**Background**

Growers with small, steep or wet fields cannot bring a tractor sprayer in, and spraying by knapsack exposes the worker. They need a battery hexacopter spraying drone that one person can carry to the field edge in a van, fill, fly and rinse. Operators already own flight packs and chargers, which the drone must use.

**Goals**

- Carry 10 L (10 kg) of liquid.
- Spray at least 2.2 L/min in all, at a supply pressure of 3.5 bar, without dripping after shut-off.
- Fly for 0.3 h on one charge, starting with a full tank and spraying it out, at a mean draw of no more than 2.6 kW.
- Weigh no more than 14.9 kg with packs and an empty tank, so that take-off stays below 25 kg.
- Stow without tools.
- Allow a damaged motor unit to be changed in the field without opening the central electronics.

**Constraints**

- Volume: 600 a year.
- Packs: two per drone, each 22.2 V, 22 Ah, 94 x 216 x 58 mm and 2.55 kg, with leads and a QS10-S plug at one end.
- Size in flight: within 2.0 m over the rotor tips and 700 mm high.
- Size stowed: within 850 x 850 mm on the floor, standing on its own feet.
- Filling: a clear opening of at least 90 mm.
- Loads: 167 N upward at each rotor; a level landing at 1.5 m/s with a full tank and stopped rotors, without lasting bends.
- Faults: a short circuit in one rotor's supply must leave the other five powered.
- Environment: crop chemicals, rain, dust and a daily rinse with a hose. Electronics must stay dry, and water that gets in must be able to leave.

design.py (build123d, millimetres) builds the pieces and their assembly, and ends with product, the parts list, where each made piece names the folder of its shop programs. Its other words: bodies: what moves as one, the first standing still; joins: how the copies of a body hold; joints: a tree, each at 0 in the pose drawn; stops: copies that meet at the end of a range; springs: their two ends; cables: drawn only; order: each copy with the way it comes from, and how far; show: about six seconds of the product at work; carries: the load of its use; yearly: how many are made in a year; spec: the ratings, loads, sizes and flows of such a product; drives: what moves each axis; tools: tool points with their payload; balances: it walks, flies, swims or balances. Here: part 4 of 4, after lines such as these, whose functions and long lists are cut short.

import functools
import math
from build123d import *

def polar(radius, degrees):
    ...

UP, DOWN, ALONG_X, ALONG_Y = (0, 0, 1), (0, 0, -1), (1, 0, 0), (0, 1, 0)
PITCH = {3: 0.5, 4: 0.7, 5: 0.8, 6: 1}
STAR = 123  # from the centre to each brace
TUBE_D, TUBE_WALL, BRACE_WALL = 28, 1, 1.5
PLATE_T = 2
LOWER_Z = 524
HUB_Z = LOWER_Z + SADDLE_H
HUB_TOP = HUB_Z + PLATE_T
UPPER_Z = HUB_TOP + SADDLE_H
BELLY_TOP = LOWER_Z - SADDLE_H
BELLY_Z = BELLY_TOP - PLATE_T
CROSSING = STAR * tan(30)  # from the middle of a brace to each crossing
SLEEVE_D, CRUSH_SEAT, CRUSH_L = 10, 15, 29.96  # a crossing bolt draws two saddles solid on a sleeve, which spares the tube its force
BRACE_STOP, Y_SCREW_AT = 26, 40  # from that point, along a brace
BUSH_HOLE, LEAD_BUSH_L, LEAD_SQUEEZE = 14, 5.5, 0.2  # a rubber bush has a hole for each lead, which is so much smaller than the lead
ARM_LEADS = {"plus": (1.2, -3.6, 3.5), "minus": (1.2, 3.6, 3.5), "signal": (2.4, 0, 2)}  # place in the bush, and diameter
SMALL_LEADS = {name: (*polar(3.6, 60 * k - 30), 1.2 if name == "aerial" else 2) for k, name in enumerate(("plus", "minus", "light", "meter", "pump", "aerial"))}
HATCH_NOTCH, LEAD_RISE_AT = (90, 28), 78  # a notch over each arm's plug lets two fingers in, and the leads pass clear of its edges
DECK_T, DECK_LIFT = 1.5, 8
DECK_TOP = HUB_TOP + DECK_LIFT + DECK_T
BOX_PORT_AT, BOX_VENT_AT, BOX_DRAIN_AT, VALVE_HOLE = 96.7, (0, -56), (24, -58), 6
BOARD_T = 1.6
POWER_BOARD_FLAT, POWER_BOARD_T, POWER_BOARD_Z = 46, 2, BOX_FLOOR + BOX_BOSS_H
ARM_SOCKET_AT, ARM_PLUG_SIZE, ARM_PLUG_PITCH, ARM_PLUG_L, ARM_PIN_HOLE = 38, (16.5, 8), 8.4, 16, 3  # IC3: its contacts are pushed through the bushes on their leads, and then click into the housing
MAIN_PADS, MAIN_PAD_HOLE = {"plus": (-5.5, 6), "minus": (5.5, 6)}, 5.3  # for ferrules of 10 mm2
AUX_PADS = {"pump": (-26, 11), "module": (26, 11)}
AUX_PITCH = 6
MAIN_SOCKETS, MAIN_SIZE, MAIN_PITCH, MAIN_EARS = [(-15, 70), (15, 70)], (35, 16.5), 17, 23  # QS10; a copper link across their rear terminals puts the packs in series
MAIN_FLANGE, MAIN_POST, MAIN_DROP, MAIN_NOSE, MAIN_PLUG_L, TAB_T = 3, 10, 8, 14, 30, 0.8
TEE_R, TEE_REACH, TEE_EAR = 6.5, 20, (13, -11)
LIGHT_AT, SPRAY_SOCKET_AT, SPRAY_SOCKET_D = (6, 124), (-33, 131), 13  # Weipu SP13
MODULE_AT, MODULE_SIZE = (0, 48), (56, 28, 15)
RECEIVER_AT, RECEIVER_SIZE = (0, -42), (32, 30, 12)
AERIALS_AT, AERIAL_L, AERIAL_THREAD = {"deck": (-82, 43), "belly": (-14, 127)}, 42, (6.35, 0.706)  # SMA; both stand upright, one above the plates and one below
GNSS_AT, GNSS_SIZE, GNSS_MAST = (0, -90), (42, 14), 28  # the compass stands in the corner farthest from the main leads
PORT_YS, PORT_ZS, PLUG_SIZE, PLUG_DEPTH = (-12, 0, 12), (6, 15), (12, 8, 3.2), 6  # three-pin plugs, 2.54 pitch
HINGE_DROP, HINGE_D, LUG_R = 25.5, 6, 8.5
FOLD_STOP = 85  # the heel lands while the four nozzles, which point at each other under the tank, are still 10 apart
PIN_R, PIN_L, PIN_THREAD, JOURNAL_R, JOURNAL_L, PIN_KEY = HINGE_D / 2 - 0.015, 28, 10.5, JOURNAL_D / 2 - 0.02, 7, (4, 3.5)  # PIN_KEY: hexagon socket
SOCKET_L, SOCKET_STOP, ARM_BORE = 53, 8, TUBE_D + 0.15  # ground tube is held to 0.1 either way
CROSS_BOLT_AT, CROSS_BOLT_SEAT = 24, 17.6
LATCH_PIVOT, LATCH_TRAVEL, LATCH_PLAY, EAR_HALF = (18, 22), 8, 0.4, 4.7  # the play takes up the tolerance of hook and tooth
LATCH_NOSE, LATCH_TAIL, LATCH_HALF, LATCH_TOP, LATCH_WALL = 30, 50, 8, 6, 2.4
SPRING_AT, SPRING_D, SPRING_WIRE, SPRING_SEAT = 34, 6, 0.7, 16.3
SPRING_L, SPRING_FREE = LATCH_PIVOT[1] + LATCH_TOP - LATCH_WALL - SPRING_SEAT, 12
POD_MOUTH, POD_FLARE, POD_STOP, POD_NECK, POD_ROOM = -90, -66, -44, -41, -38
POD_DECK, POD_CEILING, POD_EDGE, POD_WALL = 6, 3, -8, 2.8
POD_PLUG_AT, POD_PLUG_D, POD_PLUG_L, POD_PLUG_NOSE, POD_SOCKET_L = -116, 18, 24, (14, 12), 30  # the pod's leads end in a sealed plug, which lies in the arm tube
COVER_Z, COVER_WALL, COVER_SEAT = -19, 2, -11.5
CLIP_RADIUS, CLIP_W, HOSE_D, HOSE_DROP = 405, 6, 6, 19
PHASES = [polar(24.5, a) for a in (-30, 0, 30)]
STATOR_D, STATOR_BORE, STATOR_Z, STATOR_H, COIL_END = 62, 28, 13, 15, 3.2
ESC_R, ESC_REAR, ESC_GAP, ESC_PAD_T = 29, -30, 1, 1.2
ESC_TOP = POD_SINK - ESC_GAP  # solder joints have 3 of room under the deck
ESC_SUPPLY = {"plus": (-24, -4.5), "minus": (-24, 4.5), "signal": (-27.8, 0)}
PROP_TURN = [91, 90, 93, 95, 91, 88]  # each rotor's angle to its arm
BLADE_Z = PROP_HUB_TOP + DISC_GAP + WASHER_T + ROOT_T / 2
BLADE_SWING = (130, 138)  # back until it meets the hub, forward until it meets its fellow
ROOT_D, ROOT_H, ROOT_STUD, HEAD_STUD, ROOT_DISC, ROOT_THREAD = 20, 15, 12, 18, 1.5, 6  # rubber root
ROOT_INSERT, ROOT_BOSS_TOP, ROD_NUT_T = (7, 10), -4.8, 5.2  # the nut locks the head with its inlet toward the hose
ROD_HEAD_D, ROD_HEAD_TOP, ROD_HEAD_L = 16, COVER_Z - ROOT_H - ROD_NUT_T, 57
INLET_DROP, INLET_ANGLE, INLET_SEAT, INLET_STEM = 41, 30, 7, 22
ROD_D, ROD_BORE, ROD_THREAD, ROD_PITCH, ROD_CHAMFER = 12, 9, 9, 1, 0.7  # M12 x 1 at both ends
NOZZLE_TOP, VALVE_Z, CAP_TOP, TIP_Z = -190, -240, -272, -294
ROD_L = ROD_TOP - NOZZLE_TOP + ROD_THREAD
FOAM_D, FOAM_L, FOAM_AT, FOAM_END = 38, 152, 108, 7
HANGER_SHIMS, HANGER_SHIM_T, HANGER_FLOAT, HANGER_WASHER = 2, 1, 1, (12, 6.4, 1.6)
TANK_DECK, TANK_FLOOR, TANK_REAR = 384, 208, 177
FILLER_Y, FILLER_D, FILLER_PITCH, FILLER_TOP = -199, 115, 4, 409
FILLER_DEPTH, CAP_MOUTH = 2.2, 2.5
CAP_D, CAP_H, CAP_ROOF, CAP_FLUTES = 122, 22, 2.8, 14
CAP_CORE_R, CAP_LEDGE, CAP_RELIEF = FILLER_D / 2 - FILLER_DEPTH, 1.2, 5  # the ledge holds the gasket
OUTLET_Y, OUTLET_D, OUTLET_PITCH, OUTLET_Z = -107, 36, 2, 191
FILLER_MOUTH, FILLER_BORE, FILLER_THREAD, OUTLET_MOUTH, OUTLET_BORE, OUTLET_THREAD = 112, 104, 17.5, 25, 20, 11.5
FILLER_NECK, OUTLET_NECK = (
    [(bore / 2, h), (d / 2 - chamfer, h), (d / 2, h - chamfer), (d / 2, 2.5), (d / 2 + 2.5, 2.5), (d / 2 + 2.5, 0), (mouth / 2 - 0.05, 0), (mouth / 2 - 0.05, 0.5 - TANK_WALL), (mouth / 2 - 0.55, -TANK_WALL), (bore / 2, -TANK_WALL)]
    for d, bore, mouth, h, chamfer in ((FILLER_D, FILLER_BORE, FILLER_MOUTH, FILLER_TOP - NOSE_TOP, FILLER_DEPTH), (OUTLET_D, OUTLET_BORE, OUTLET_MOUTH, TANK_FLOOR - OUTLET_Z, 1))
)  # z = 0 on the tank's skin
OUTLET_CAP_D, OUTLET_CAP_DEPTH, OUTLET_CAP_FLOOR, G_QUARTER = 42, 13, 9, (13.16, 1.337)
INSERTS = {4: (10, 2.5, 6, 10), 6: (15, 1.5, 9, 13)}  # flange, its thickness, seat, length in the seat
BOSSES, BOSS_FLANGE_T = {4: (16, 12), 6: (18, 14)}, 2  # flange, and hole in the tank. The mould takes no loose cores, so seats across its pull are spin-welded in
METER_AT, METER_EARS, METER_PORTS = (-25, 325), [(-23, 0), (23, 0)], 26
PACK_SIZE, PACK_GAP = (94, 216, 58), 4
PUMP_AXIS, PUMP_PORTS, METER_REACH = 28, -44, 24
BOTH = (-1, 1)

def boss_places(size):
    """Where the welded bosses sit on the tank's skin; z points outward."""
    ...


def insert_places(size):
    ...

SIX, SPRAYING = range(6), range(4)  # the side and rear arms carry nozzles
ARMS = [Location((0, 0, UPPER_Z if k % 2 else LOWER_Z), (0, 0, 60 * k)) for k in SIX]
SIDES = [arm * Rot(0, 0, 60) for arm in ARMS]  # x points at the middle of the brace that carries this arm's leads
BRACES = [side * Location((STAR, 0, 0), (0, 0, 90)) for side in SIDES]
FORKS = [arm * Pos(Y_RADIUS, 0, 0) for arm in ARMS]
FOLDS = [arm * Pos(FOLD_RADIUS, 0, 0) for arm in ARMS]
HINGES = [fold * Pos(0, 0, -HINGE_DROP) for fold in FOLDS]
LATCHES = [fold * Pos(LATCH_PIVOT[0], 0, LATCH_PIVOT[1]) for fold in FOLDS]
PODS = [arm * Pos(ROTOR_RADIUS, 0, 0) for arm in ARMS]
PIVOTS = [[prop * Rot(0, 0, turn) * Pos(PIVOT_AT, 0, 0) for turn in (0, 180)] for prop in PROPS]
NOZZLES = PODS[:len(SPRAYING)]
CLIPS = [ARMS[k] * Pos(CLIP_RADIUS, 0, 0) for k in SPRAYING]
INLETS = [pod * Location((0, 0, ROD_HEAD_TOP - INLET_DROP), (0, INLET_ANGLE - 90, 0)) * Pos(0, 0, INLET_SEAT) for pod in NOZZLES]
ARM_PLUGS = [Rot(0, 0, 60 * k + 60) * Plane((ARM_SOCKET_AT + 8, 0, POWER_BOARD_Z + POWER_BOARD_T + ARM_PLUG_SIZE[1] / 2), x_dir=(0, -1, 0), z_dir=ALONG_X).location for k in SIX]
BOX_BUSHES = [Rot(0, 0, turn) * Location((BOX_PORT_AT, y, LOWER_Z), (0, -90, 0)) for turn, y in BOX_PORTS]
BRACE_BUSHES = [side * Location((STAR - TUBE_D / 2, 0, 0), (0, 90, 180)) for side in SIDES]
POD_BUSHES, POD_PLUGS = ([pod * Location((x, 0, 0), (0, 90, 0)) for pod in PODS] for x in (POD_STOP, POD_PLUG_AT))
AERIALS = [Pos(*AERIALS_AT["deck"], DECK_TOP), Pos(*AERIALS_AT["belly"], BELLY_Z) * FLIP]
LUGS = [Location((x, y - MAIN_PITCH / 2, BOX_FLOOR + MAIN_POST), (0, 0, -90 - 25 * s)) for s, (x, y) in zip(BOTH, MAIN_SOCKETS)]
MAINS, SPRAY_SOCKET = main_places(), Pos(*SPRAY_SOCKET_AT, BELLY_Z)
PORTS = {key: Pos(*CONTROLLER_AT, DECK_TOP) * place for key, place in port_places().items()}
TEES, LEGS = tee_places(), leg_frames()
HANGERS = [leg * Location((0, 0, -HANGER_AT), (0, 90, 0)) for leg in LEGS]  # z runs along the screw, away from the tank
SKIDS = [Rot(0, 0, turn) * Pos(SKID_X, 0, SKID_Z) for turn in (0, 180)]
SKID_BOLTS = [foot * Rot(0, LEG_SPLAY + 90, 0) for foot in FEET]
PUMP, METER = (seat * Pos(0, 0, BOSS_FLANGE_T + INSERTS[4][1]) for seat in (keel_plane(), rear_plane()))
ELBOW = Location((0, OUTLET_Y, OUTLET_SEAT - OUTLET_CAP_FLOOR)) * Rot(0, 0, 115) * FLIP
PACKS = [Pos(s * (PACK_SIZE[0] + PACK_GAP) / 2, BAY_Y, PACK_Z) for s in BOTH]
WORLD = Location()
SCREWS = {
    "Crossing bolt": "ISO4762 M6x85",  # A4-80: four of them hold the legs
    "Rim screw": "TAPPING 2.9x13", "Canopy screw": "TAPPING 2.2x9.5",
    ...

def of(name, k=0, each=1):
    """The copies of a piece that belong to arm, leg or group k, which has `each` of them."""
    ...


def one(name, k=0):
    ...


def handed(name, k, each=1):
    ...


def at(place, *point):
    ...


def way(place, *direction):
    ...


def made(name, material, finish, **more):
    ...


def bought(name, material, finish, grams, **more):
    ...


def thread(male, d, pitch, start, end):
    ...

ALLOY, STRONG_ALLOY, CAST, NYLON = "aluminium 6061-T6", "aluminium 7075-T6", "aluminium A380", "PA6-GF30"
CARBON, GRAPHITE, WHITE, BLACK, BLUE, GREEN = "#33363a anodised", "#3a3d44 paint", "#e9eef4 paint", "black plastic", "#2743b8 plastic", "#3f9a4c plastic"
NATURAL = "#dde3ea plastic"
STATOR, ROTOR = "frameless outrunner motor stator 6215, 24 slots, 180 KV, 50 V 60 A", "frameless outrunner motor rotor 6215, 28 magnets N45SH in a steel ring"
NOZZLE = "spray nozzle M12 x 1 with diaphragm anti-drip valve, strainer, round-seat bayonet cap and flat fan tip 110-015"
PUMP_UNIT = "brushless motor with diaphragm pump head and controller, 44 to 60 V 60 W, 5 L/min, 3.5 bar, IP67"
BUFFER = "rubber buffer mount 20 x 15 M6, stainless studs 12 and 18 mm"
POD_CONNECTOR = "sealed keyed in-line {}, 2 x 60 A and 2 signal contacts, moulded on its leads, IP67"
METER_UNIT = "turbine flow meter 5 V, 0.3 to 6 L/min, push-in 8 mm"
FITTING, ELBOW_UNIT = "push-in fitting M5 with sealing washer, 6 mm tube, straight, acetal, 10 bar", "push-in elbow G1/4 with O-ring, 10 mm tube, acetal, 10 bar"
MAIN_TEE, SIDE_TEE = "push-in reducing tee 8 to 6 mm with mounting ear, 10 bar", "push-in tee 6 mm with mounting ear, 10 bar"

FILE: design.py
pieces = {
    **made("Hub plate", ALLOY, CARBON), **made("Belly plate", ALLOY, CARBON), **made("Avionics deck", ALLOY, CARBON), **made("Battery tray", ALLOY, CARBON),
    **made("Power box", "PC-ABS V0", "#2b2b29 plastic"), **made("Box seal", "foam", "black foam"), **made("Pod gasket", "rubber EPDM", "black rubber"),
    **made("Bearing spacer", ALLOY, "aluminium"), **made("Crush sleeve", ALLOY, "aluminium"), **made("Blade sleeve", "stainless steel 303", "stainless steel"),
    **made("Port seal left", "rubber EPDM", "black rubber"), **made("Port seal right", "rubber EPDM", "black rubber"), **made("Rim seal", "foam", "black foam"),
    **made("Lead bush", "rubber EPDM", "black rubber"), **made("Small lead bush", "rubber EPDM", "black rubber"), **made("Plug collar", "foam", "black foam"), **made("Series link", "copper", "tin"),
    **made("Brace", "carbon fibre", BLACK), **made("Arm tube", "carbon fibre", BLACK), **made("Leg", STRONG_ALLOY, "#3b3b38 anodised"), **made("Skid", STRONG_ALLOY, "#55585e anodised"),
    **made("Saddle", CAST, "aluminium"), **made("Hub rim", "ASA", "#2b2b29 plastic"), **made("Canopy", "ASA", "#e4edf8 plastic"), **made("Canopy seal", "foam", "black foam"),
    **made("Y upper", CAST, WHITE), **made("Y lower", CAST, WHITE), **made("Arm socket", CAST, WHITE), **made("Latch", NYLON, "#e9eef4 plastic"),
    **made("Hinge pin", "stainless steel 420", "stainless steel", threads=[thread(True, HINGE_D, 1, -PIN_L, PIN_THREAD - PIN_L)]), **made("Latch spring", "stainless steel 304", "stainless steel"),
    **made("Motor pod", CAST, GRAPHITE), **made("Pod cover", NYLON, "#44474e plastic"), **made("Hose clip", "PA6", BLACK),
    **made("Motor base", ALLOY, "#2c2d30 anodised"), **made("Motor bell", ALLOY, "#42464f anodised"), **made("Motor shaft", "stainless steel 303", "stainless steel"),
    **made("Motor controller", "FR4", "green"), **made("Power board", "FR4", "green"), **made("Thermal pad", "silicone", "grey rubber"),
    **made("Prop hub CCW", ALLOY, "black anodised", folder="prop_hub"), **made("Prop hub CW", ALLOY, "#8d939c anodised", folder="prop_hub"),
    **made("Prop plate CCW", ALLOY, "black anodised", folder="prop_plate"), **made("Prop plate CW", ALLOY, "#8d939c anodised", folder="prop_plate"),
    **made("Blade CCW", NYLON, "#25282f plastic"), **made("Blade CW", NYLON, "#25282f plastic"),
    **made("Rod head", ALLOY, "black anodised", threads=[thread(False, ROD_D, 1, -ROD_HEAD_L, ROD_THREAD + 1 - ROD_HEAD_L)]),
    **made("Nozzle rod", ALLOY, "black anodised", threads=[thread(True, ROD_D, 1, 0, -ROD_THREAD), thread(True, ROD_D, 1, -ROD_L, ROD_THREAD - ROD_L)]),
    **made("Leg socket", ALLOY, "#6f6c5c anodised"), **made("Skid tee", ALLOY, "aluminium"), **made("Skid sleeve", "foam", "#595b57 foam"), **made("Tank hanger", NYLON, "#2b2c2e plastic"),
    **made("Tank", "HDPE", NATURAL), **made("Tank boss M4", "HDPE", NATURAL), **made("Tank boss M6", "HDPE", NATURAL),
    **made("Filler neck", "HDPE", NATURAL, threads=[thread(True, FILLER_D, FILLER_PITCH, FILLER_NECK[0][1], FILLER_NECK[0][1] - FILLER_THREAD)]),
    **made("Outlet neck", "HDPE", NATURAL, threads=[thread(True, OUTLET_D, OUTLET_PITCH, OUTLET_NECK[0][1], OUTLET_NECK[0][1] - OUTLET_THREAD)]),
    **made("Filler cap", "PP", "#4b4f57 plastic", threads=[thread(False, FILLER_D, FILLER_PITCH, CAP_ROOF - CAP_H + CAP_MOUTH, -CAP_LEDGE - CAP_RELIEF)]),
    **made("Outlet cap", "acetal (POM)", BLACK, threads=[thread(False, OUTLET_D, OUTLET_PITCH, OUTLET_CAP_DEPTH - 1, 3)]),
    **made("Filler gasket", "foam", "black foam"), **made("Outlet gasket", "rubber EPDM", "black rubber"), **made("Battery pad", "foam", "black foam"),
    **{name: {"bought": size, "finish": "stainless steel"} for name, size in SCREWS.items()},
    **{name: {"bought": f"ISO10511 M{d}", "finish": "stainless steel"} for name, d in (("Leg nut", 4), ("Small nut", 3))},
    "Crossing nut": bought("lock nut M6 with nylon ring, 10 across flats, 6 high", "stainless steel", "stainless steel", 2.5, threads=[thread(False, 6, PITCH[6], 0, 6)]),
    "Leg dowel": {"bought": "ISO2338 3x8", "finish": "stainless steel"},
    "Latch pin": {"bought": f"ISO2338 3x{2 * LATCH_HALF}", "finish": "stainless steel"},
    **{name: {"bought": size, "finish": "stainless steel"} for name, size in (("Hinge nut", "ISO4035 M6"), ("Rod nut", "ISO4032 M6"), ("Hanger washer", "ISO7089 M6"))},
    "Hanger shim": bought("shim washer DIN 988 7 x 13 x 1", "stainless steel", "stainless steel", 0.75),
    "Tray washer": bought("thick washer DIN 7349 M4, 12 x 1.6", "stainless steel", "stainless steel", 1.2),
    "Hinge spring": bought("disc spring DIN 2093 A, 16 x 8.2 x 0.9, 1010 N, stainless", "stainless spring steel", "stainless steel", 1.05, flexible=True),
    "Friction washer": bought("friction washer 8.2 x 16 x 2.5, moulded lining, friction 0.4", "phenolic", "dark grey plastic", 0.7),
    "Standoff": {"bought": f"STANDOFF M3x{DECK_LIFT + PLATE_T}"},
    "Thrust washer": {"bought": "ISO7089 M8", "finish": "stainless steel"},
    "Disc spring": bought("disc spring DIN 2093 C, 16 x 8.2 x 0.4, 154 N, stainless", "stainless spring steel", "stainless steel", 0.47, flexible=True),
    "Root insert": {"bought": f"INSERT M{ROOT_THREAD}x{ROOT_INSERT[1]}"},
    "Bearing outer ring": {"bought": "BEARING 6900"},
    "Bearing inner ring": {"bought": "BEARING 6900"},
    "Shaft circlip": bought("shaft circlip DIN 471 10 x 1, groove 9.6 x 1.1", "stainless spring steel", "stainless steel", 0.43, flexible=True),
    "Shaft shim": bought("shim washer DIN 988 10 x 16 x 0.2", "stainless steel", "stainless steel", 0.2),
    "Hinge bush": bought("plain bush 6 x 8 x 8, plastic", "filled pa6 with solid lubricant", "dark grey plastic", 0.25),
    "Blade washer": bought("ptfe washer M8, 8.4 x 16 x 1.6", "ptfe", "white plastic", 0.5),
    "Phase seal": bought("single wire seal for a 4 mm hole and a 2.4 mm lead", "silicone", "black rubber", 0.05),
    "Box vent": bought("snap-in membrane vent for a 6 mm hole, IP67", "tpe", "black rubber", 0.4),
    "Drain valve": bought("snap-in one-way drain valve for a 6 mm hole, with a flap that opens outward", "silicone", "black rubber", 0.3),
    "Motor stator": bought(STATOR, "laminated silicon steel", "steel", 175),
    "Motor windings": bought(STATOR, "copper, resin-coated", "copper", 85),
    "Motor rotor ring": bought(ROTOR, "steel", "#38393c paint", 35),
    "Motor magnets": bought(ROTOR, "neodymium", "nickel", 29),
    "Rod root": bought(BUFFER, "rubber CR", "black rubber", 11, threads=[thread(True, ROOT_THREAD, 1, 0, ROOT_STUD)]),
    "Rod root stud": bought(BUFFER, "stainless steel", "stainless steel", 7, threads=[thread(True, ROOT_THREAD, 1, 0, HEAD_STUD)]),
    "Inlet stem": bought("extension nipple M5 with sealing washer, 22 long", "stainless steel", "stainless steel", 6, threads=[thread(True, 5, 0.8, 0, -4), thread(False, 5, 0.8, INLET_STEM, INLET_STEM - 6)]),
    "Inlet fitting": bought(FITTING, "pom", BLACK, 3, threads=[thread(True, 5, 0.8, 0, -4)]),
    "Inlet collar": bought(FITTING, "pom", BLUE, 0.3),
    "Nozzle body": bought(NOZZLE, "pom", BLACK, 32, threads=[thread(False, ROD_D, 1, 0, -ROD_THREAD - 1.5)]),
    "Nozzle cap": bought(NOZZLE, "pom", GREEN, 7),
    "Nozzle tip": bought(NOZZLE, "pom", GREEN, 1.3),
    "Nozzle strainer": bought(NOZZLE, "pp", BLUE, 0.8),
    "Nozzle gasket": bought(NOZZLE, "rubber FKM", "black rubber", 0.6),
    "Tank insert M4": bought("closed-end knurled heat-set insert M4 with flange", "stainless steel", "stainless steel", 2.4, threads=[thread(False, 4, 0.7, INSERTS[4][1], 1.5 - INSERTS[4][3])]),
    "Tank insert M6": bought("closed-end knurled heat-set insert M6 with flange", "stainless steel", "stainless steel", 5.8, threads=[thread(False, 6, 1, INSERTS[6][1], 1.5 - INSERTS[6][3])]),
    "Vent valve": bought("two-way breather and safety valve for a 6 mm hole, lets in at 5 mbar and out at 50 mbar", "rubber FKM", "black rubber", 0.5),
    "Outlet strainer": bought("thimble strainer 20 x 40, 50 mesh", "pp", "white plastic", 4),
    "Outlet elbow": bought(ELBOW_UNIT, "pom", BLACK, 11, threads=[thread(True, *G_QUARTER, 0, -7)]),
    "Outlet collar": bought(ELBOW_UNIT, "pom", BLUE, 0.6),
    "Pump case": bought(PUMP_UNIT, "aluminium and nylon", BLACK, 310),
    "Pump rotor": bought(PUMP_UNIT, "steel", "steel", 78),
    "Flow meter": bought(METER_UNIT, "pom", BLACK, 36),
    "Flow meter collar": bought(METER_UNIT, "pom", BLUE, 0.4),
    "Main tee": bought(MAIN_TEE, "pbt", BLACK, 8), "Main tee collars": bought(MAIN_TEE, "pom", BLUE, 1),
    "Side tee": bought(SIDE_TEE, "pbt", BLACK, 7), "Side tee collars": bought(SIDE_TEE, "pom", BLUE, 0.8),
    "Flight controller": bought("flight controller for crop spraying, 5 V 4 W, with gyroscopes, accelerometers and barometer", "aluminium", "black anodised", 87),
    "Power module": bought("power module, 11 to 60 V in, 5 V 3 A out, fused", "aluminium", "black anodised", 41),
    "Radio receiver": bought("2.4 GHz control and telemetry receiver with two aerial sockets, 5 V 1 W", "abs", "dark grey plastic", 14),
    "Aerial": bought("2.4 GHz stub aerial with sealed bulkhead thread and coaxial lead", "tpe and brass", BLACK, 6, threads=[thread(True, *AERIAL_THREAD, 0, -5.5)]),
    "Aerial nut": bought("SMA panel nut 1/4-36", "brass", "nickel", 0.4, threads=[thread(False, *AERIAL_THREAD, 0, 1.7)]),
    "Satellite receiver": bought("GNSS receiver with compass on a 28 mm mast, 5 V 0.5 W", "abs", BLACK, 36),
    "Status light": bought("status light module 5 V 0.5 W", "pc", "clear", 7),
    "Signal plug": bought("keyed three-pin plug, 2.54 pitch, 3 A", "pbt", BLACK, 0.4),
    "Arm lead socket": bought("keyed board socket IC3, right angle, 60 A", "nylon", "orange plastic", 4),
    "Arm lead plug": bought("keyed plug IC3 with click-in contacts, 60 A", "nylon", "orange plastic", 4),
    "Arm fuse": bought("surface-mount fuse 70 A, 75 V dc", "ceramic", "white plastic", 1),
    "Pod plug": bought(POD_CONNECTOR.format("plug"), "tpu and brass", BLACK, 9),
    "Pod socket": bought(POD_CONNECTOR.format("socket"), "tpu and brass", BLACK, 9),
    "Main lug": bought("tubular cable lug 10 mm2, M5", "copper", "tin", 2),
    "Spray socket": bought("panel socket SP1312 with potted leads, 7 pins, 5 A, IP68", "nylon", BLACK, 4, threads=[thread(True, SPRAY_SOCKET_D, 1, 8, 0), thread(True, 16, 1, -11, -2)]),
    "Spray socket nut": bought("nylon panel nut M13 x 1", "nylon", BLACK, 0.6, threads=[thread(False, SPRAY_SOCKET_D, 1, 0, 4)]),
    "Spray plug": bought("cable plug SP1310, 7 pins, 5 A, IP68, with coupling nut and cable gland", "nylon", BLACK, 9, threads=[thread(False, 16, 1, 7, 0)]),
    "Main socket": bought("keyed panel socket QS10 with flange gasket and M5 terminals, 180 A, 400 A for 10 s", "nylon and brass", BLACK, 34, threads=[
        {"male": False, "d": 5, "pitch": PITCH[5], "from": [s * MAIN_PITCH / 2, 0, MAIN_POST], "to": [s * MAIN_PITCH / 2, 0, MAIN_POST - 9]} for s in BOTH]),
    "Main plug": bought("keyed anti-spark plug QS10-S, 180 A, 400 A for 10 s", "nylon", BLACK, 24),
    "Battery pack": bought("lithium polymer battery pack 6S 22.2 V 22 Ah 25C with protection board and thermistor", "lithium polymer", "#141517 plastic", 2550),
    "Battery strap": bought("hook-and-loop strap 20 x 600", "fabric", "black fabric", 9, flexible=True),
}

bodies, joints, stops, springs, drives, joins = {"frame": ["Hub plate-1"]}, [], [], [], [], []
for k in SIX:
    n = k + 1
    arm, lever, rotor = f"arm {n}", f"latch {n}", f"rotor {n}"
    singles = ["Arm socket", "Pinch screw", "Cross bolt", "Latch pin", "Latch spring", "Arm tube", "Motor pod", "Lead bush", "Motor base", "Motor stator", "Motor windings", "Thermal pad", "Motor controller", "Pod cover"]
    singles += ["Pod key screw", "Pod gasket", "Friction washer", "Pod plug", "Pod socket", "Plug collar", "Drain valve"]
    spray = ["Hose clip", "Clip screw", "Root insert", "Rod root"]
    several = {"Hinge bush": 2, "Hinge spring": 2, "Phase seal": 3, "Pod screw": 2, "Motor screw": 4, "Bearing outer ring": 2, "Controller screw": 2, "Cover screw": 3}
    bodies[arm] = [one(name, k) for name in singles + spray * (k in SPRAYING)] + [copy for name, each in several.items() for copy in of(name, k, each)]
    bodies[lever] = of("Latch", k)
    bodies[rotor] = [
        *[one(name, k) for name in ("Motor bell", "Motor rotor ring", "Motor magnets", "Motor shaft", "Bearing spacer", "Shaft shim", "Shaft circlip")], *of("Bearing inner ring", k, 2),
        *handed("Prop hub", k), *handed("Prop plate", k), *of("Hub screw", k, 4), *of("Blade sleeve", k, 2),
        *of("Disc spring", k, 4), *[copy for name in ("Thrust washer", "Blade washer", "Blade bolt") for copy in of(name, k, 2)],
    ]
    joints += [
        {"name": f"fold {n}", "type": "hinge", "on": "frame", "moves": arm, "at": at(HINGES[k]), "axis": way(ARMS[k], *ALONG_Y), "range": [0, FOLD_STOP], "after": {lever: LATCH_TRAVEL}, "holds_by": [one("Friction washer", k), one("Y lower", k)]},
        {"name": lever, "type": "hinge", "on": arm, "moves": lever, "at": at(LATCHES[k]), "axis": way(ARMS[k], *ALONG_Y), "range": [0, LATCH_TRAVEL]},
        {"name": rotor, "type": "hinge", "on": arm, "moves": rotor, "at": at(PODS[k], 0, 0, STATOR_Z), "axis": DOWN if k % 2 else UP},
    ]
    swing = [-BLADE_SWING[k % 2], BLADE_SWING[1 - k % 2]]
    for side, (copy, pivot) in enumerate(zip(handed("Blade", k, 2), PIVOTS[k])):
        name = f"blade {n}{'ab'[side]}"
        bodies[name] = [copy]
        joints.append({"name": name, "type": "hinge", "on": rotor, "moves": name, "at": at(pivot, 0, 0, BLADE_Z), "axis": UP, "range": swing, "holds_by": [of("Thrust washer", k, 2)[side], copy]})
    if k in SPRAYING:  # the rubber root lets the rod give way in every direction, not about one axis only
        hanging = ("Rod root stud", "Rod nut", "Rod head", "Inlet stem", "Inlet fitting", "Inlet collar", "Nozzle rod", "Nozzle body", "Nozzle cap", "Nozzle strainer", "Nozzle gasket", "Nozzle tip")
        bodies[f"rod {n}"] = [one(name, k) for name in hanging]
        joints.append({
            "name": f"rod {n}", "type": "hinge", "on": arm, "moves": f"rod {n}", "at": at(PODS[k], 0, 0, COVER_Z - ROOT_H / 2), "axis": way(ARMS[k], *ALONG_Y), "range": [-20, 20], "flexes": one("Rod root", k),
        })
    stops += [
        *[{"joint": f"fold {n}", "at": angle, "between": [one("Arm socket", k), one(shell, k)]} for angle, shell in ((0, "Y upper"), (FOLD_STOP, "Y lower"))],
        *[{"joint": lever, "at": angle, "between": [one("Latch", k), one("Arm socket", k)]} for angle in (0, LATCH_TRAVEL)],
    ]
    springs.append({"copy": one("Latch spring", k), "from": [arm, at(FOLDS[k], SPRING_AT, 0, SPRING_SEAT)], "to": [lever, at(FOLDS[k], SPRING_AT, 0, SPRING_SEAT + SPRING_L)]})
    drives.append({"joint": rotor, "by": [one("Motor stator", k), one("Motor magnets", k)], "rated": 1.5, "peak": 3.1, "speed": 6300 * 6, "brake": False})  # 180 KV: 0.053 N m an ampere
    pairs = [
        ("Arm socket", "Arm tube", "clamp"), ("Motor pod", "Arm tube", "clamp"), ("Latch pin", "Arm socket", "press"), ("Lead bush", "Motor pod", "press"), ("Motor stator", "Motor base", "glue"),
        ("Motor rotor ring", "Motor bell", "glue"), ("Motor shaft", "Motor bell", "press"),
        ("Plug collar", "Pod plug", "press"), ("Plug collar", "Arm tube", "press"), ("Drain valve", "Pod cover", "snap"),
        ("Arm lead plug", "Arm lead socket", "press"), ("Pod plug", "Pod socket", "press"),  # plugs hold by their sprung contacts, and pull off by hand
        *[("Hose clip", "Arm tube", "clamp"), ("Root insert", "Pod cover", "press")] * (k in SPRAYING),  # the insert is knurled and set with heat
    ]
    joins += [[one(a, k), one(b, k), how] for a, b, how in pairs] + [[one("Arm lead socket", k), "Power board-1", "solder"], [one("Arm fuse", k), "Power board-1", "solder"], [one("Lead bush", 6 + k), one("Brace", k), "press"]]
    joins += [[copy, one(seat, k), "press"] for name, seat in (("Hinge bush", "Arm socket"), ("Bearing outer ring", "Motor base"), ("Bearing inner ring", "Motor shaft")) for copy in of(name, k, 2)]
    joins += [[copy, one("Motor pod", k), "press"] for copy in of("Phase seal", k, 3)]
    joins += [[copy, one("Brace", k), "glue"] for copy in of("Saddle", k, 4)]  # bonded in a jig, so that a brace is handled as one piece and doesn't fret
bodies |= {"pump": ["Pump rotor-1"], "cap": ["Filler cap-1", "Filler gasket-1", "Vent valve-1"]}
joints += [
    {"name": "pump", "type": "hinge", "on": "frame", "moves": "pump", "at": at(PUMP, 0, 0, PUMP_AXIS), "axis": ALONG_X},
    {"name": "cap", "type": "screw", "on": "frame", "moves": "cap", "at": [0, FILLER_Y, FILLER_TOP], "axis": UP, "pitch": FILLER_PITCH, "range": [0, 1260], "comes_out": True},
]
drives.append({"joint": "pump", "by": ["Pump case-1", "Pump rotor-1"], "rated": 0.12, "peak": 0.2, "speed": 3600 * 6, "brake": False})
welded_bosses = of("Tank boss M4", 0, 6) + of("Tank boss M6", 0, 4)
joins += [
    *[[copy, seat, "press"] for copies, seat in (
        (of("Standoff", 0, 4), "Hub plate-1"),  # the sheet flows into their grooves
        ([*of("Lead bush", 4, 3), "Small lead bush-1"], "Power box-1"),
        (of("Signal plug", 0, 12), "Flight controller-1"),  # held by their contacts
        (of("Tank insert M4", 0, 4), "Tank-1"),
    ) for copy in copies],
    *[[insert, boss, "press"] for insert, boss in zip(of("Tank insert M4", 0, 10)[4:] + of("Tank insert M6", 0, 4), welded_bosses)],
    *[[one(name), "Avionics deck-1", "glue"] for name in ("Flight controller", "Power module", "Radio receiver", "Satellite receiver")],  # adhesive foam tape, which peels off
    ["Status light-1", "Belly plate-1", "glue"], ["Box seal-1", "Power box-1", "glue"], ["Rim seal-1", "Hub plate-1", "glue"], ["Battery pad-1", "Battery tray-1", "glue"],  # self-adhesive likewise
    *[[copy, "Tank-1", "weld"] for copy in ("Filler neck-1", "Outlet neck-1", *welded_bosses)],  # spin welds, without filler
    *[[one(f"Port seal {side}", k), one("Brace", 2 * k + 1), "press"] for side in ("left", "right") for k in range(3)],
    ["Filler gasket-1", "Filler cap-1", "press"], ["Vent valve-1", "Filler cap-1", "snap"], ["Box vent-1", "Power box-1", "snap"], ["Drain valve-7", "Power box-1", "snap"],
    *[[one("Leg dowel", k), one("Leg socket", k), "press"] for k in range(4)], *[[one("Skid sleeve", k), one("Skid", k // 2), "press"] for k in range(4)],
    *[[one("Main plug", k), one("Main socket", k), "press"] for k in range(2)],  # held by their contacts
    *[[copy, held, "tie"] for copy in of("Battery strap", 0, 2) for held in ("Battery tray-1", *of("Battery pack", 0, 2))],  # closed by hook and loop
]


def cable(d, finish, *stations):
    """stations: (body, frame, point, direction), the last two in that frame."""
    return {"d": d, "finish": finish, "through": [[body, at(frame, *point), way(frame, *direction)] for body, frame, point, direction in stations]}


def service_loop(k, side):
    """A lower arm's lead makes one turn in the hatch's notch, so that its plug can be drawn and lifted out."""
    rows = [(75, 6, -3, ALONG_X), (87, 7.5, 9, UP), (76, 6, 22, (-1, 0, 0)), (65, 4, 12, DOWN), (76, 3.6, 1.2, ALONG_X)]
    return [("frame", SIDES[k], (x, side * y, z), direction) for x, y, z, direction in rows]


def along_arm(k, lead, beside, phase):
    """Through the bushes into the brace, past its sleeves and through the fold, then in loose turns to the socket for the pod."""
    (z, entry, _), arm, branch, advance = ARM_LEADS[lead], f"arm {k + 1}", FORKS[k] * Rot(0, 0, -30), SLACK_PITCH / (2 * math.pi)
    turns = range(0, 360 * SLACK_TURNS + 1, 90)
    return [
        *[("frame", SIDES[k], (BOX_PORT_AT - LEAD_BUSH_L, entry, z), ALONG_X)] * (1 - k % 2),
        *[("frame", SIDES[k], (STAR - TUBE_D / 2 + x, entry, z), ALONG_X) for x in (-2, LEAD_BUSH_L)],
        *[("frame", SIDES[k], (STAR + beside + 0.9, y, z), (0, -1, 0)) for y in (entry - beside - TUBE_D / 2 + LEAD_BUSH_L, -CROSSING - SLEEVE_D)],  # bowed out round the sleeve
        ("frame", branch, (-Y_SCREW_AT + 14, beside, z), ALONG_X),
        (arm, FOLDS[k], (CROSS_BOLT_AT - 2, beside, z), ALONG_X),
        *[(arm, FOLDS[k], (SLACK_AT + SLACK_PITCH * turn / 360, *polar(SLACK_R, turn + phase)), (advance, *polar(SLACK_R, turn + phase + 90))) for turn in turns],
        (arm, POD_PLUGS[k], (z, entry, -POD_SOCKET_L), UP),
    ]


def in_pod(k, lead):
    """From the pod's plug through its bush to the motor controller."""
    (drop, entry, d), (x, y) = ARM_LEADS[lead], ESC_SUPPLY[lead]
    z = ESC_FACE - d / 2 - 0.1
    points = [*[(along, entry, -drop) for along in (POD_PLUG_AT + POD_PLUG_L, POD_STOP - 2, POD_STOP + LEAD_BUSH_L)], (ESC_REAR, 0.9 * y, z), (x, y, z)]
    return [(f"arm {k + 1}", PODS[k], point, ALONG_X) for point in points]

def port(side, column, row):
    return "frame", PORTS[side, PORT_YS[column], PORT_ZS[row]], (PLUG_SIZE[0] - PLUG_DEPTH, 0, 0), ALONG_X


def fixed(point, direction):
    return "frame", WORLD, point, direction


#   Paired 8 AWG leads run through two QS10 plugs (180 A, 400 A for 10 s) to the power board; a copper link of 24 mm2 joins the packs. No fuse is common to the
#   rotors: each outlet has its own on the power board, 70 A for an arm, so that a short stops one rotor and a full-power climb none.
#   The plugs are the isolator; the transmitter's disarm switch stops all drives through the flight controller.
# Each rotor (15 A from the rail in hover at 27 kg, 52 A peak; 58 A in the windings) is driven without sensors by the motor controller in its pod, which limits the current by
#   its shunt and its thermistor: 12 AWG pair from an IC3 plug on the power board, pulse from the flight controller, three phase leads to the windings. No brakes.
#   An arm's harness stays with the hub and ends in a sealed socket, which passes arm socket and tube; the pod's short leads end in its plug.
# Pump (2 A, own controller): 20 AWG pair from the power board and pulse from the flight controller, through the spray plug.
RED, DARK, SIGNAL, PALE = "#b3201b rubber", "black rubber", "dark grey rubber", "#ecebe6 plastic"
BOARD_TOP, ESC_FACE = POWER_BOARD_Z + POWER_BOARD_T, ESC_TOP - BOARD_T
SLACK_AT, SLACK_R, SLACK_PITCH, SLACK_TURNS = 40, 8.5, 38, 4  # 110 of slack: a fold takes 36, and the socket comes out of the tube's end with 102
cables = []
for k in SIX:
    level, arm = UPPER_Z if k % 2 else LOWER_Z, f"arm {k + 1}"
    for lead, finish, s, beside, phase in (("plus", RED, -1, 6, -45), ("minus", DARK, 1, 9.6, 0)):
        _, entry, d = ARM_LEADS[lead]
        rise = [("frame", SIDES[k], (LEAD_RISE_AT, entry, z - level), UP) for z in (HUB_Z - 6, HUB_TOP + 3)] if k % 2 else service_loop(k, s)
        plug = ("frame", ARM_PLUGS[k], (-s * ARM_PLUG_PITCH / 2, 0, ARM_PLUG_L), UP)
        cables += [cable(d, finish, plug, *rise, *along_arm(k, lead, beside, phase)), cable(d, finish, *in_pod(k, lead))]
    drop = [("frame", SIDES[k], (LEAD_RISE_AT + 2, 0, z - level), DOWN) for z in (HUB_TOP + 5, HUB_Z - 3)] * (1 - k % 2)
    start = port(*((1, 2), (-1, 2), (-1, 1), (-1, 0), (1, 0), (1, 1))[k], 1)
    cables += [cable(2, SIGNAL, start, *drop, *along_arm(k, "signal", 7.8, 45)), cable(2, SIGNAL, *in_pod(k, "signal"))]
    cables += [cable(2.4, DARK, *[(arm, PODS[k], (x, y, z), UP) for z in (ESC_TOP, STATOR_Z - COIL_END)]) for x, y in PHASES]


def spray_socket(x, y):
    return "frame", SPRAY_SOCKET, (x, y, 8), DOWN


def to_pump(x, y, beside, end):
    """From the spray plug down the back of the tank."""
    return [
        ("frame", SPRAY_SOCKET, (x, y, -53), DOWN), fixed((-16, 156 + y, 412 + x), (1, 0.4, -0.3)), fixed((44 + beside, TANK_REAR + 5, TANK_DECK - 6), DOWN), fixed((44 + beside, TANK_REAR + 6, 300), DOWN),
        fixed((66 + end[0], 150, 246 - end[1]), (0.3, -1, -0.3)), ("frame", PUMP, (56, end[0], PUMP_AXIS + end[1]), (-1, 0, 0)),
    ]


def out_of_box(lead):
    """Through the bush for the small leads."""
    return [("frame", BOX_BUSHES[3], (*SMALL_LEADS[lead][:2], z), DOWN) for z in (10, -4)]


def down_hatch(x, y):
    """From beside the deck through the hub plate's hatch."""
    return [fixed((x, MODULE_AT[1] + 24 + y, DECK_TOP + 3), (0, 0.3, -1)), fixed((x, MODULE_AT[1] + 25 + y, HUB_Z - 5), (-0.6, 0, -1))]


for k, s in enumerate(BOTH):
    pole, finish = ("plus", "minus")[k], (RED, DARK)[k]
    x, y = MAIN_PADS[pole]
    cables.append(cable(6, finish, ("frame", LUGS[k], (12, 0, 3.7), ALONG_X), fixed((s * 3.2, y + 18, BOARD_TOP + 18), (0, -1, 0)), fixed((x, y, BOARD_TOP), DOWN)))
    cables += [
        cable(6, colour, ("frame", PACKS[k], (side * 3.2 - s * 34, PACK_SIZE[1] / 2, 42), ALONG_Y), ("frame", PACKS[k], (side * 3.2 - s * 34, PACK_SIZE[1] / 2 + 6, 70), (0, -1, 0.2)),
              ("frame", MAINS[k], (side * MAIN_PITCH / 2, 0, -MAIN_DROP - MAIN_PLUG_L), UP))
        for side, colour in zip(BOTH, (RED, DARK))
    ]
    x = s * AUX_PITCH / 2
    cables.append(cable(
        2, finish, fixed((AUX_PADS["module"][0] + x, AUX_PADS["module"][1], BOARD_TOP), UP), fixed((15 + s, 52, HUB_Z - 7), ALONG_Y), fixed((14 + s, MODULE_AT[1] + 26, HUB_TOP + 3), UP),
        fixed((12 + x, MODULE_AT[1] + MODULE_SIZE[1] / 2, DECK_TOP + 7), (0, -1, 0))))
    cables.append(cable(2, finish, fixed((AUX_PADS["pump"][0] + x, AUX_PADS["pump"][1], BOARD_TOP), UP), fixed((s - 19, 50, HUB_Z - 10), ALONG_Y), *out_of_box(pole), spray_socket(2 * s, -2)))
    cables.append(cable(2, finish, *to_pump(2 * s, -2, x, (x, 0))))


def through_hub(side, column, x, lead):
    """From a lower port of the flight controller down into the power box, and out of it."""
    return [port(side, column, 0), fixed((side * (60 - 4 * column), 40, DECK_TOP + 8), ALONG_Y), fixed((side * 28, MODULE_AT[1] + 21, DECK_TOP + 9), (-side, 0.3, 0)), *down_hatch(x, 0), *out_of_box(lead)]


RECEIVER_SIDE = RECEIVER_AT[0] - RECEIVER_SIZE[0] / 2
cables += [
    cable(2, SIGNAL, port(1, 1, 0), fixed((64, 26, DECK_TOP + 6), ALONG_Y), fixed((MODULE_SIZE[0] / 2, MODULE_AT[1], DECK_TOP + 6), (-1, 0, 0))),
    cable(2, SIGNAL, port(1, 0, 0), fixed((58, -24, DECK_TOP + 6), (0, -1, 0)), fixed((RECEIVER_AT[0] + RECEIVER_SIZE[0] / 2, RECEIVER_AT[1], DECK_TOP + 6), (-1, 0, 0))),
    cable(2, SIGNAL, port(-1, 0, 0), fixed((-56, -30, DECK_TOP + 12), (0, -1, 0.3)), fixed((GNSS_AT[0] - GNSS_SIZE[0] / 2, GNSS_AT[1], DECK_TOP + GNSS_MAST + 4), ALONG_X)),
    cable(2, SIGNAL, *through_hub(1, 2, -4, "light"), fixed((-14, 112, LOWER_Z - 6), (1, 0.5, -0.2)), fixed((LIGHT_AT[0] - 1, LIGHT_AT[1] - 1, BELLY_TOP + 1), (0.3, 0.3, -1)), fixed((*LIGHT_AT, BELLY_Z), DOWN)),
    cable(2, SIGNAL, *through_hub(-1, 1, -12, "meter"), spray_socket(-2, 2)),
    cable(2, SIGNAL, *through_hub(-1, 2, -8, "pump"), spray_socket(2, 2)),
    cable(1.2, DARK, fixed((RECEIVER_SIDE, RECEIVER_AT[1] + 6, DECK_TOP + 4), (-1, 0, 0)), fixed((-66, -10, HUB_TOP + 6), ALONG_Y), ("frame", AERIALS[0], (1, -3, -4.5), (-0.3, 1, 0))),
    cable(1.2, DARK, fixed((RECEIVER_SIDE, RECEIVER_AT[1] - 6, DECK_TOP + 4), (-1, 0, 0)), fixed((-64, 0, DECK_TOP + 22), ALONG_Y), fixed((-30, MODULE_AT[1] + 22, DECK_TOP + 13), (1, 0.3, 0)),
          *down_hatch(-16, 0), *out_of_box("aerial"), ("frame", AERIALS[1], (0, 0, -5.5), UP)),
    cable(2, SIGNAL, ("frame", SPRAY_SOCKET, (-2, 2, -53), DOWN), fixed((METER_AT[0] - 14, TANK_REAR + 14, TANK_DECK + 10), DOWN), ("frame", METER, (9, 14.4, 18), (0, -1, 0))),
    cable(2, SIGNAL, *to_pump(2, 2, -8, (0, 8))),
    cable(10, "#1d2350 plastic", ("frame", ELBOW, (20, 0, 16.5), ALONG_X), fixed((-92, -14, 198), (-0.4, 1, 0.2)), fixed((-100, 28, 202), (0.3, 1, 0.1)), ("frame", PUMP, (PUMP_PORTS, 32, PUMP_AXIS), (0, -1, 0))),
    cable(8, PALE, ("frame", PUMP, (PUMP_PORTS, -32, PUMP_AXIS), (0, -1, 0)), fixed((-62, 192, 230), (-0.1, 1, -0.1)), fixed((-48, 220, 260), (0.5, 0, 1)), ("frame", METER, (0, -METER_REACH + 4, METER_PORTS), ALONG_Y)),
    cable(8, BLUE, ("frame", METER, (0, METER_REACH - 4, METER_PORTS), ALONG_Y), ("frame", TEES[0], (0, 0, 4 - TEE_REACH), UP)),
    *[cable(HOSE_D, PALE, ("frame", TEES[0], (s * (TEE_REACH - 4), 0, 0), (s, 0, 0)), ("frame", tee, (-s * (TEE_REACH - 4), 0, 0), (s, 0, 0))) for s, tee in zip((1, -1), TEES[1:])],
]
for k, tee, out, s in ((0, 1, ALONG_X, 1), (1, 1, ALONG_Y, -1), (2, 2, ALONG_Y, 1), (3, 2, (-1, 0, 0), -1)):  # on to the nozzles, beside each fold's pin
    arm = f"arm {k + 1}"
    cables.append(cable(
        HOSE_D, PALE, ("frame", TEES[tee], Vector(out) * (TEE_REACH - 4), out), ("frame", HINGES[k], (-14, s * 23, -10), (1, 0, 0.1)), (arm, FOLDS[k], (SOCKET_L + 8, s * 17, -22), (1, -0.15 * s, 0)),
        (arm, CLIPS[k], (-8, 0, -HOSE_DROP), ALONG_X), (arm, CLIPS[k], (8, 0, -HOSE_DROP), ALONG_X), (f"rod {k + 1}", INLETS[k], (0, 0, INLET_STEM + 14), DOWN)))


def put(copies, frame=WORLD, direction=UP, travel=40):
    return {"put": [copies] if isinstance(copies, str) else list(copies), "from": way(frame, *direction), "travel": travel}


def group(name, steps):
    return {"group": name, "steps": steps}


def arm_steps(k):
    """Socket and tube are threaded over the harness and pinned to their Y. The pod is built aside, plugged to the harness at the tube's end, and pushed on."""
    frame, n, left = ARMS[k], k + 1, (0, -1, 0)
    bearings = [list(pair) for pair in zip(of("Bearing outer ring", k, 2), of("Bearing inner ring", k, 2))]
    return [
        group(f"bell {n}", [{"put": of("Motor bell", k)}, put(one("Motor shaft", k)), put([one("Motor rotor ring", k), one("Motor magnets", k)], direction=DOWN)]),
        group(f"motor {n}", [
            {"put": of("Motor base", k)}, put(bearings[0], direction=DOWN), put(one("Bearing spacer", k)), put(bearings[1]), put([one("Motor stator", k), one("Motor windings", k)]), put(f"@bell {n}"),
            put(one("Shaft shim", k), direction=DOWN), put(one("Shaft circlip", k), direction=DOWN),
        ]),
        group(f"pod {n}", [
            {"put": of("Motor pod", k)}, put(one("Lead bush", k), frame, (-1, 0, 0), 60), put(f"@motor {n}"), put(of("Motor screw", k, 4), direction=DOWN),
            put(of("Phase seal", k, 3), direction=DOWN), put(one("Thermal pad", k), direction=DOWN), put(one("Motor controller", k), direction=DOWN),
            put(of("Controller screw", k, 2), direction=DOWN), put(one("Pod gasket", k), direction=DOWN), put(one("Pod cover", k), direction=DOWN), put(one("Drain valve", k), direction=DOWN), put(of("Cover screw", k, 3), direction=DOWN),
            *[put(one("Root insert", k), direction=DOWN) for _ in range(k in SPRAYING)],
        ]),
        group(f"arm {n}", [
            {"put": of("Arm socket", k)}, put(of("Hinge bush", k, 2)[0], frame, left, 20), put(of("Hinge bush", k, 2)[1], frame, ALONG_Y, 20), put(one("Arm tube", k), frame, ALONG_X, 60),
            *[put(one("Hose clip", k), frame, ALONG_X, 180), put(one("Clip screw", k), frame, left)] * (k in SPRAYING),
            put(one("Friction washer", k), frame, ALONG_Y, 20), *[put(copy, frame, left, 20) for copy in of("Hinge spring", k, 2)],
        ]),
        put(f"@arm {n}", frame, ALONG_X), put(one("Hinge pin", k), frame, left), put(one("Hinge nut", k), frame, ALONG_Y, 20),
        put(one("Cross bolt", k), direction=DOWN, travel=50), put(one("Pinch screw", k), frame, left),
        put(one("Latch spring", k)), put(one("Latch", k)), put(one("Latch pin", k), frame, ALONG_Y, 25),
        group(f"pod plug {n}", [{"put": of("Pod plug", k)}, put(one("Plug collar", k), frame, ALONG_X, 30), put(one("Pod socket", k), frame, (-1, 0, 0), 20)]),
        put(f"@pod plug {n}", frame, ALONG_X, 110), put(f"@pod {n}", frame, ALONG_X, 60), put(one("Pod key screw", k), direction=DOWN), put(of("Pod screw", k, 2)),
    ]


def nozzle_steps(k):
    return [
        put([one("Rod root", k), one("Rod root stud", k)], direction=DOWN), put(one("Rod nut", k), direction=DOWN), put(one("Rod head", k), direction=DOWN),
        put(one("Inlet stem", k), INLETS[k]), put([one("Inlet fitting", k), one("Inlet collar", k)], INLETS[k]),
        put(one("Nozzle rod", k), direction=DOWN), put([one(f"Nozzle {part}", k) for part in ("body", "cap", "strainer", "gasket", "tip")], direction=DOWN),
    ]


def propeller_steps(k):
    discs = of("Disc spring", k, 4)
    stack = (of("Blade sleeve", k, 2), discs[:2], discs[2:], of("Thrust washer", k, 2), handed("Blade", k, 2), of("Blade washer", k, 2), handed("Prop plate", k), of("Blade bolt", k, 2))
    return [put(copies) for copies in (handed("Prop hub", k), of("Hub screw", k, 4), *stack)]


def brace_steps(arms, direction):
    """Each brace comes as one piece, with its seals, sleeves and saddles; its arm's harness is drawn in from the open end first, and out through the bush."""
    steps = []
    for k in arms:
        seals = [put(one(f"Port seal {side}", k // 2), BRACES[k], (s, 0, 0), 120) for side, s in (("left", 1), ("right", -1))] * (k % 2)
        saddles = [put(of("Saddle", k, 4)[:2], direction=DOWN), put(of("Crush sleeve", k, 2)), put(of("Saddle", k, 4)[2:])]
        steps += [group(f"brace {k + 1}", [{"put": of("Brace", k)}, put(one("Lead bush", 6 + k), BRACE_BUSHES[k], DOWN, 20), *seals, *saddles]), put(f"@brace {k + 1}", direction=direction)]
    return steps


def hanger_steps(k):
    return [put(copy, HANGERS[k]) for copy in (*of("Hanger shim", k, HANGER_SHIMS), one("Tank hanger", k), one("Hanger washer", k), one("Hanger screw", k))]


def leg_steps(k):
    return [put(of("Leg bolt", k, 2), LEGS[k], (0, -1, 0)), put(of("Leg nut", k, 2), LEGS[k], ALONG_Y, 20)]


UPPER, LOWER, FOUR = (1, 3, 5), (0, 2, 4), range(4)
order = [
    {"put": ["Hub plate-1"]}, put(of("Standoff", 0, 4), direction=DOWN), put("Rim seal-1"),
    *brace_steps(UPPER, UP), put("Hub rim-1", travel=60), put(of("Rim screw", 0, 6), direction=DOWN), *brace_steps(LOWER, DOWN),
    group("power board", [{"put": ["Power board-1"]}, put(of("Arm lead socket", 0, 6) + of("Arm fuse", 0, 6))]),
    group("power box", [
        {"put": ["Power box-1"]}, put(["Box vent-1", "Drain valve-7"], direction=DOWN),
        *[put(copy, place, DOWN, 20) for copy, place in zip([*of("Lead bush", 4, 3), "Small lead bush-1"], BOX_BUSHES)], put("Box seal-1"),
    ]),
    group("belly", [
        {"put": ["Belly plate-1"]}, put("Spray socket-1", direction=DOWN), put("Spray socket nut-1"), put("Aerial-2", direction=DOWN), put("Aerial nut-2"),
        put(["Main tee-1", "Main tee collars-1"], direction=DOWN), *[put([one("Side tee", k), one("Side tee collars", k)], direction=DOWN) for k in range(2)],
        put(of("Tee screw", 0, 3)), put(of("Small nut", 0, 7)[4:], direction=DOWN), put("Status light-1", direction=DOWN),
        put("@power box"), put(of("Main socket", 0, 2), travel=70), put(of("Main socket screw", 0, 4), travel=60), put(of("Small nut", 0, 4), direction=DOWN),
        put("@power board"), put(of("Box screw", 0, 4)), put(["Series link-1", *of("Main lug", 0, 2)]), put(of("Terminal screw", 0, 4)),
    ]),
    put("@belly", direction=DOWN),  # the lower arms' leads are pushed through the box's bushes before it is raised
    *[step for k in FOUR for step in (group(f"leg socket {k + 1}", [{"put": of("Leg socket", k)}, put(one("Leg dowel", k))]), put(f"@leg socket {k + 1}", direction=DOWN))],
    put(of("Crossing bolt", 0, 6), travel=110), put(of("Crossing nut", 0, 2), direction=DOWN),
    *[{"put": of("Arm lead plug", k), "path": [[9 * v for v in way(SIDES[k], *ALONG_X)], [0, 0, 80]]} for k in SIX],  # from above, through the hatch's notches
    put(of("Y upper", 0, 6)), put(of("Y lower", 0, 6), direction=DOWN), put(of("Y screw", 0, 12) + of("Y middle screw", 0, 6), direction=DOWN, travel=50),  # closed round the harness
    group("deck", [{"put": ["Avionics deck-1"]}, put("Aerial-1"), put("Aerial nut-1", direction=DOWN)]),
    put("@deck", travel=60), put(of("Board screw", 0, 4), travel=60), put([one(name) for name in ("Flight controller", "Power module", "Radio receiver", "Satellite receiver")], travel=60),
    *[put(of("Signal plug", k, 6), direction=(s, 0, 0), travel=12) for k, s in enumerate(BOTH)],
    put("Canopy seal-1"), put("Canopy-1"), *[put(one("Canopy screw", k), ARMS[k], ALONG_X, 20) for k in SIX],
    group("outlet", [{"put": ["Outlet cap-1"]}, put("Outlet gasket-1"), put(["Outlet elbow-1", "Outlet collar-1"], direction=DOWN)]),
    group("tank", [
        {"put": ["Tank-1"]}, put("Filler neck-1"), put("Outlet neck-1", direction=DOWN),
        *[put(one(f"Tank boss M{size}", k), place) for size in BOSSES for k, place in enumerate(boss_places(size))],
        *[put(one(f"Tank insert M{size}", k), place) for size in INSERTS for k, place in enumerate(insert_places(size))],
        put("Outlet strainer-1", direction=DOWN, travel=50), put("@outlet", direction=DOWN),
        put(["Pump case-1", "Pump rotor-1"], PUMP), put(of("Pump screw", 0, 4), PUMP), put(["Flow meter-1", *of("Flow meter collar", 0, 2)], METER), put(of("Pump screw", 2, 2), METER),
        put("Battery tray-1"), put(of("Tray washer", 0, 4)), put(of("Tray screw", 0, 4)), put("Battery pad-1"),
        *[step for k in FOUR for step in hanger_steps(k)],
    ]),
    put(of("Leg", 0, 2), LEGS[0], DOWN), put("@tank", LEGS[0], DOWN, 360), put(of("Leg", 1, 2), LEGS[2], DOWN, 200), *[step for k in FOUR for step in leg_steps(k)],
    *[step for k in FOUR for step in (put(one("Skid tee", k), LEGS[k], DOWN), put(one("Foot screw", k), LEGS[k], ALONG_X))],
    put(of("Skid", 0, 2), direction=ALONG_Y, travel=360), *[step for k in FOUR for step in (put(one("Skid screw", k), SKID_BOLTS[k]), put(one("Leg nut", 8 + k), SKID_BOLTS[k], DOWN, 20))],
    *[put(one("Skid sleeve", k), SKIDS[k // 2], (0, BOTH[k % 2], 0), FOAM_L) for k in FOUR],
    *[step for k in SIX for step in arm_steps(k)], *[step for k in SPRAYING for step in nozzle_steps(k)], *[step for k in SIX for step in propeller_steps(k)],
    group("cap", [{"put": ["Filler cap-1"]}, put("Filler gasket-1", direction=DOWN), put("Vent valve-1")]), put("@cap"), put("Spray plug-1", direction=DOWN, travel=15),
    {"put": of("Battery pack", 0, 2), "path": [[0, 0, 58], [0, -400, 0]]}, {"put": of("Battery strap", 0, 2), "in_place": "tied"}, put(of("Main plug", 0, 2), direction=DOWN, travel=20),
]


def each(name, value):
    return {f"{name} {k + 1}": value for k in SIX}


def blades_in(share):
    """Both blades of each rotor laid along their arm."""
    return {f"blade {k + 1}{side}": (angle + 90 - PROP_TURN[k]) * share for k in SIX for side, angle in (("a", 88), ("b", -88))}


product = {
    "name": "Six-rotor crop sprayer, 10 L",
    "yearly": 600,
    "pieces": pieces, "bodies": bodies, "joins": joins, "joints": joints, "stops": stops, "springs": springs, "drives": drives, "cables": cables, "order": order,
    "balances": True,
    "tools": [{"on": "Tank-1", "at": [0, -15, 300], "payload_kg": 10}],
    "carries": [{"on": ["Tank-1"], "newtons": 98}],
    "show": [
        {"move": each("rotor", 2160) | {"pump": 2880}, "seconds": 3.2, "steady": True},
        {"move": each("latch", LATCH_TRAVEL) | blades_in(1), "seconds": 0.5},
        {"move": each("fold", FOLD_STOP), "seconds": 1.2},
        {"move": each("fold", 0), "seconds": 1.2}, {"move": each("latch", 0) | blades_in(0), "seconds": 0.5},
    ],
    "spec": {
        "grams": 14900, "volts": 44.4, "watts": 2600, "run_hours": 0.3,
        "loads": [{"on": "Motor pod-1", "newtons": 167, "way": UP, "at": at(PODS[0], 0, 0, POD_DECK)}, {"in": "Tank-1", "bar": 0.02}],  # 60 N m on a locked arm; a full tank's head
        "flows": [
            {"of": "water", "bar": 0.02, "in": [0, FILLER_Y, FILLER_TOP - 8], "out": at(ELBOW, 20, 0, 16.5), "bore": 6},  # the tank is vented
            {"of": "water", "bar": 3.5, "in": at(INLETS[0], 0, 0, INLET_STEM + 12), "out": at(NOZZLES[0], 0, 0, TIP_Z), "bore": 0.8},
        ],
    },
}
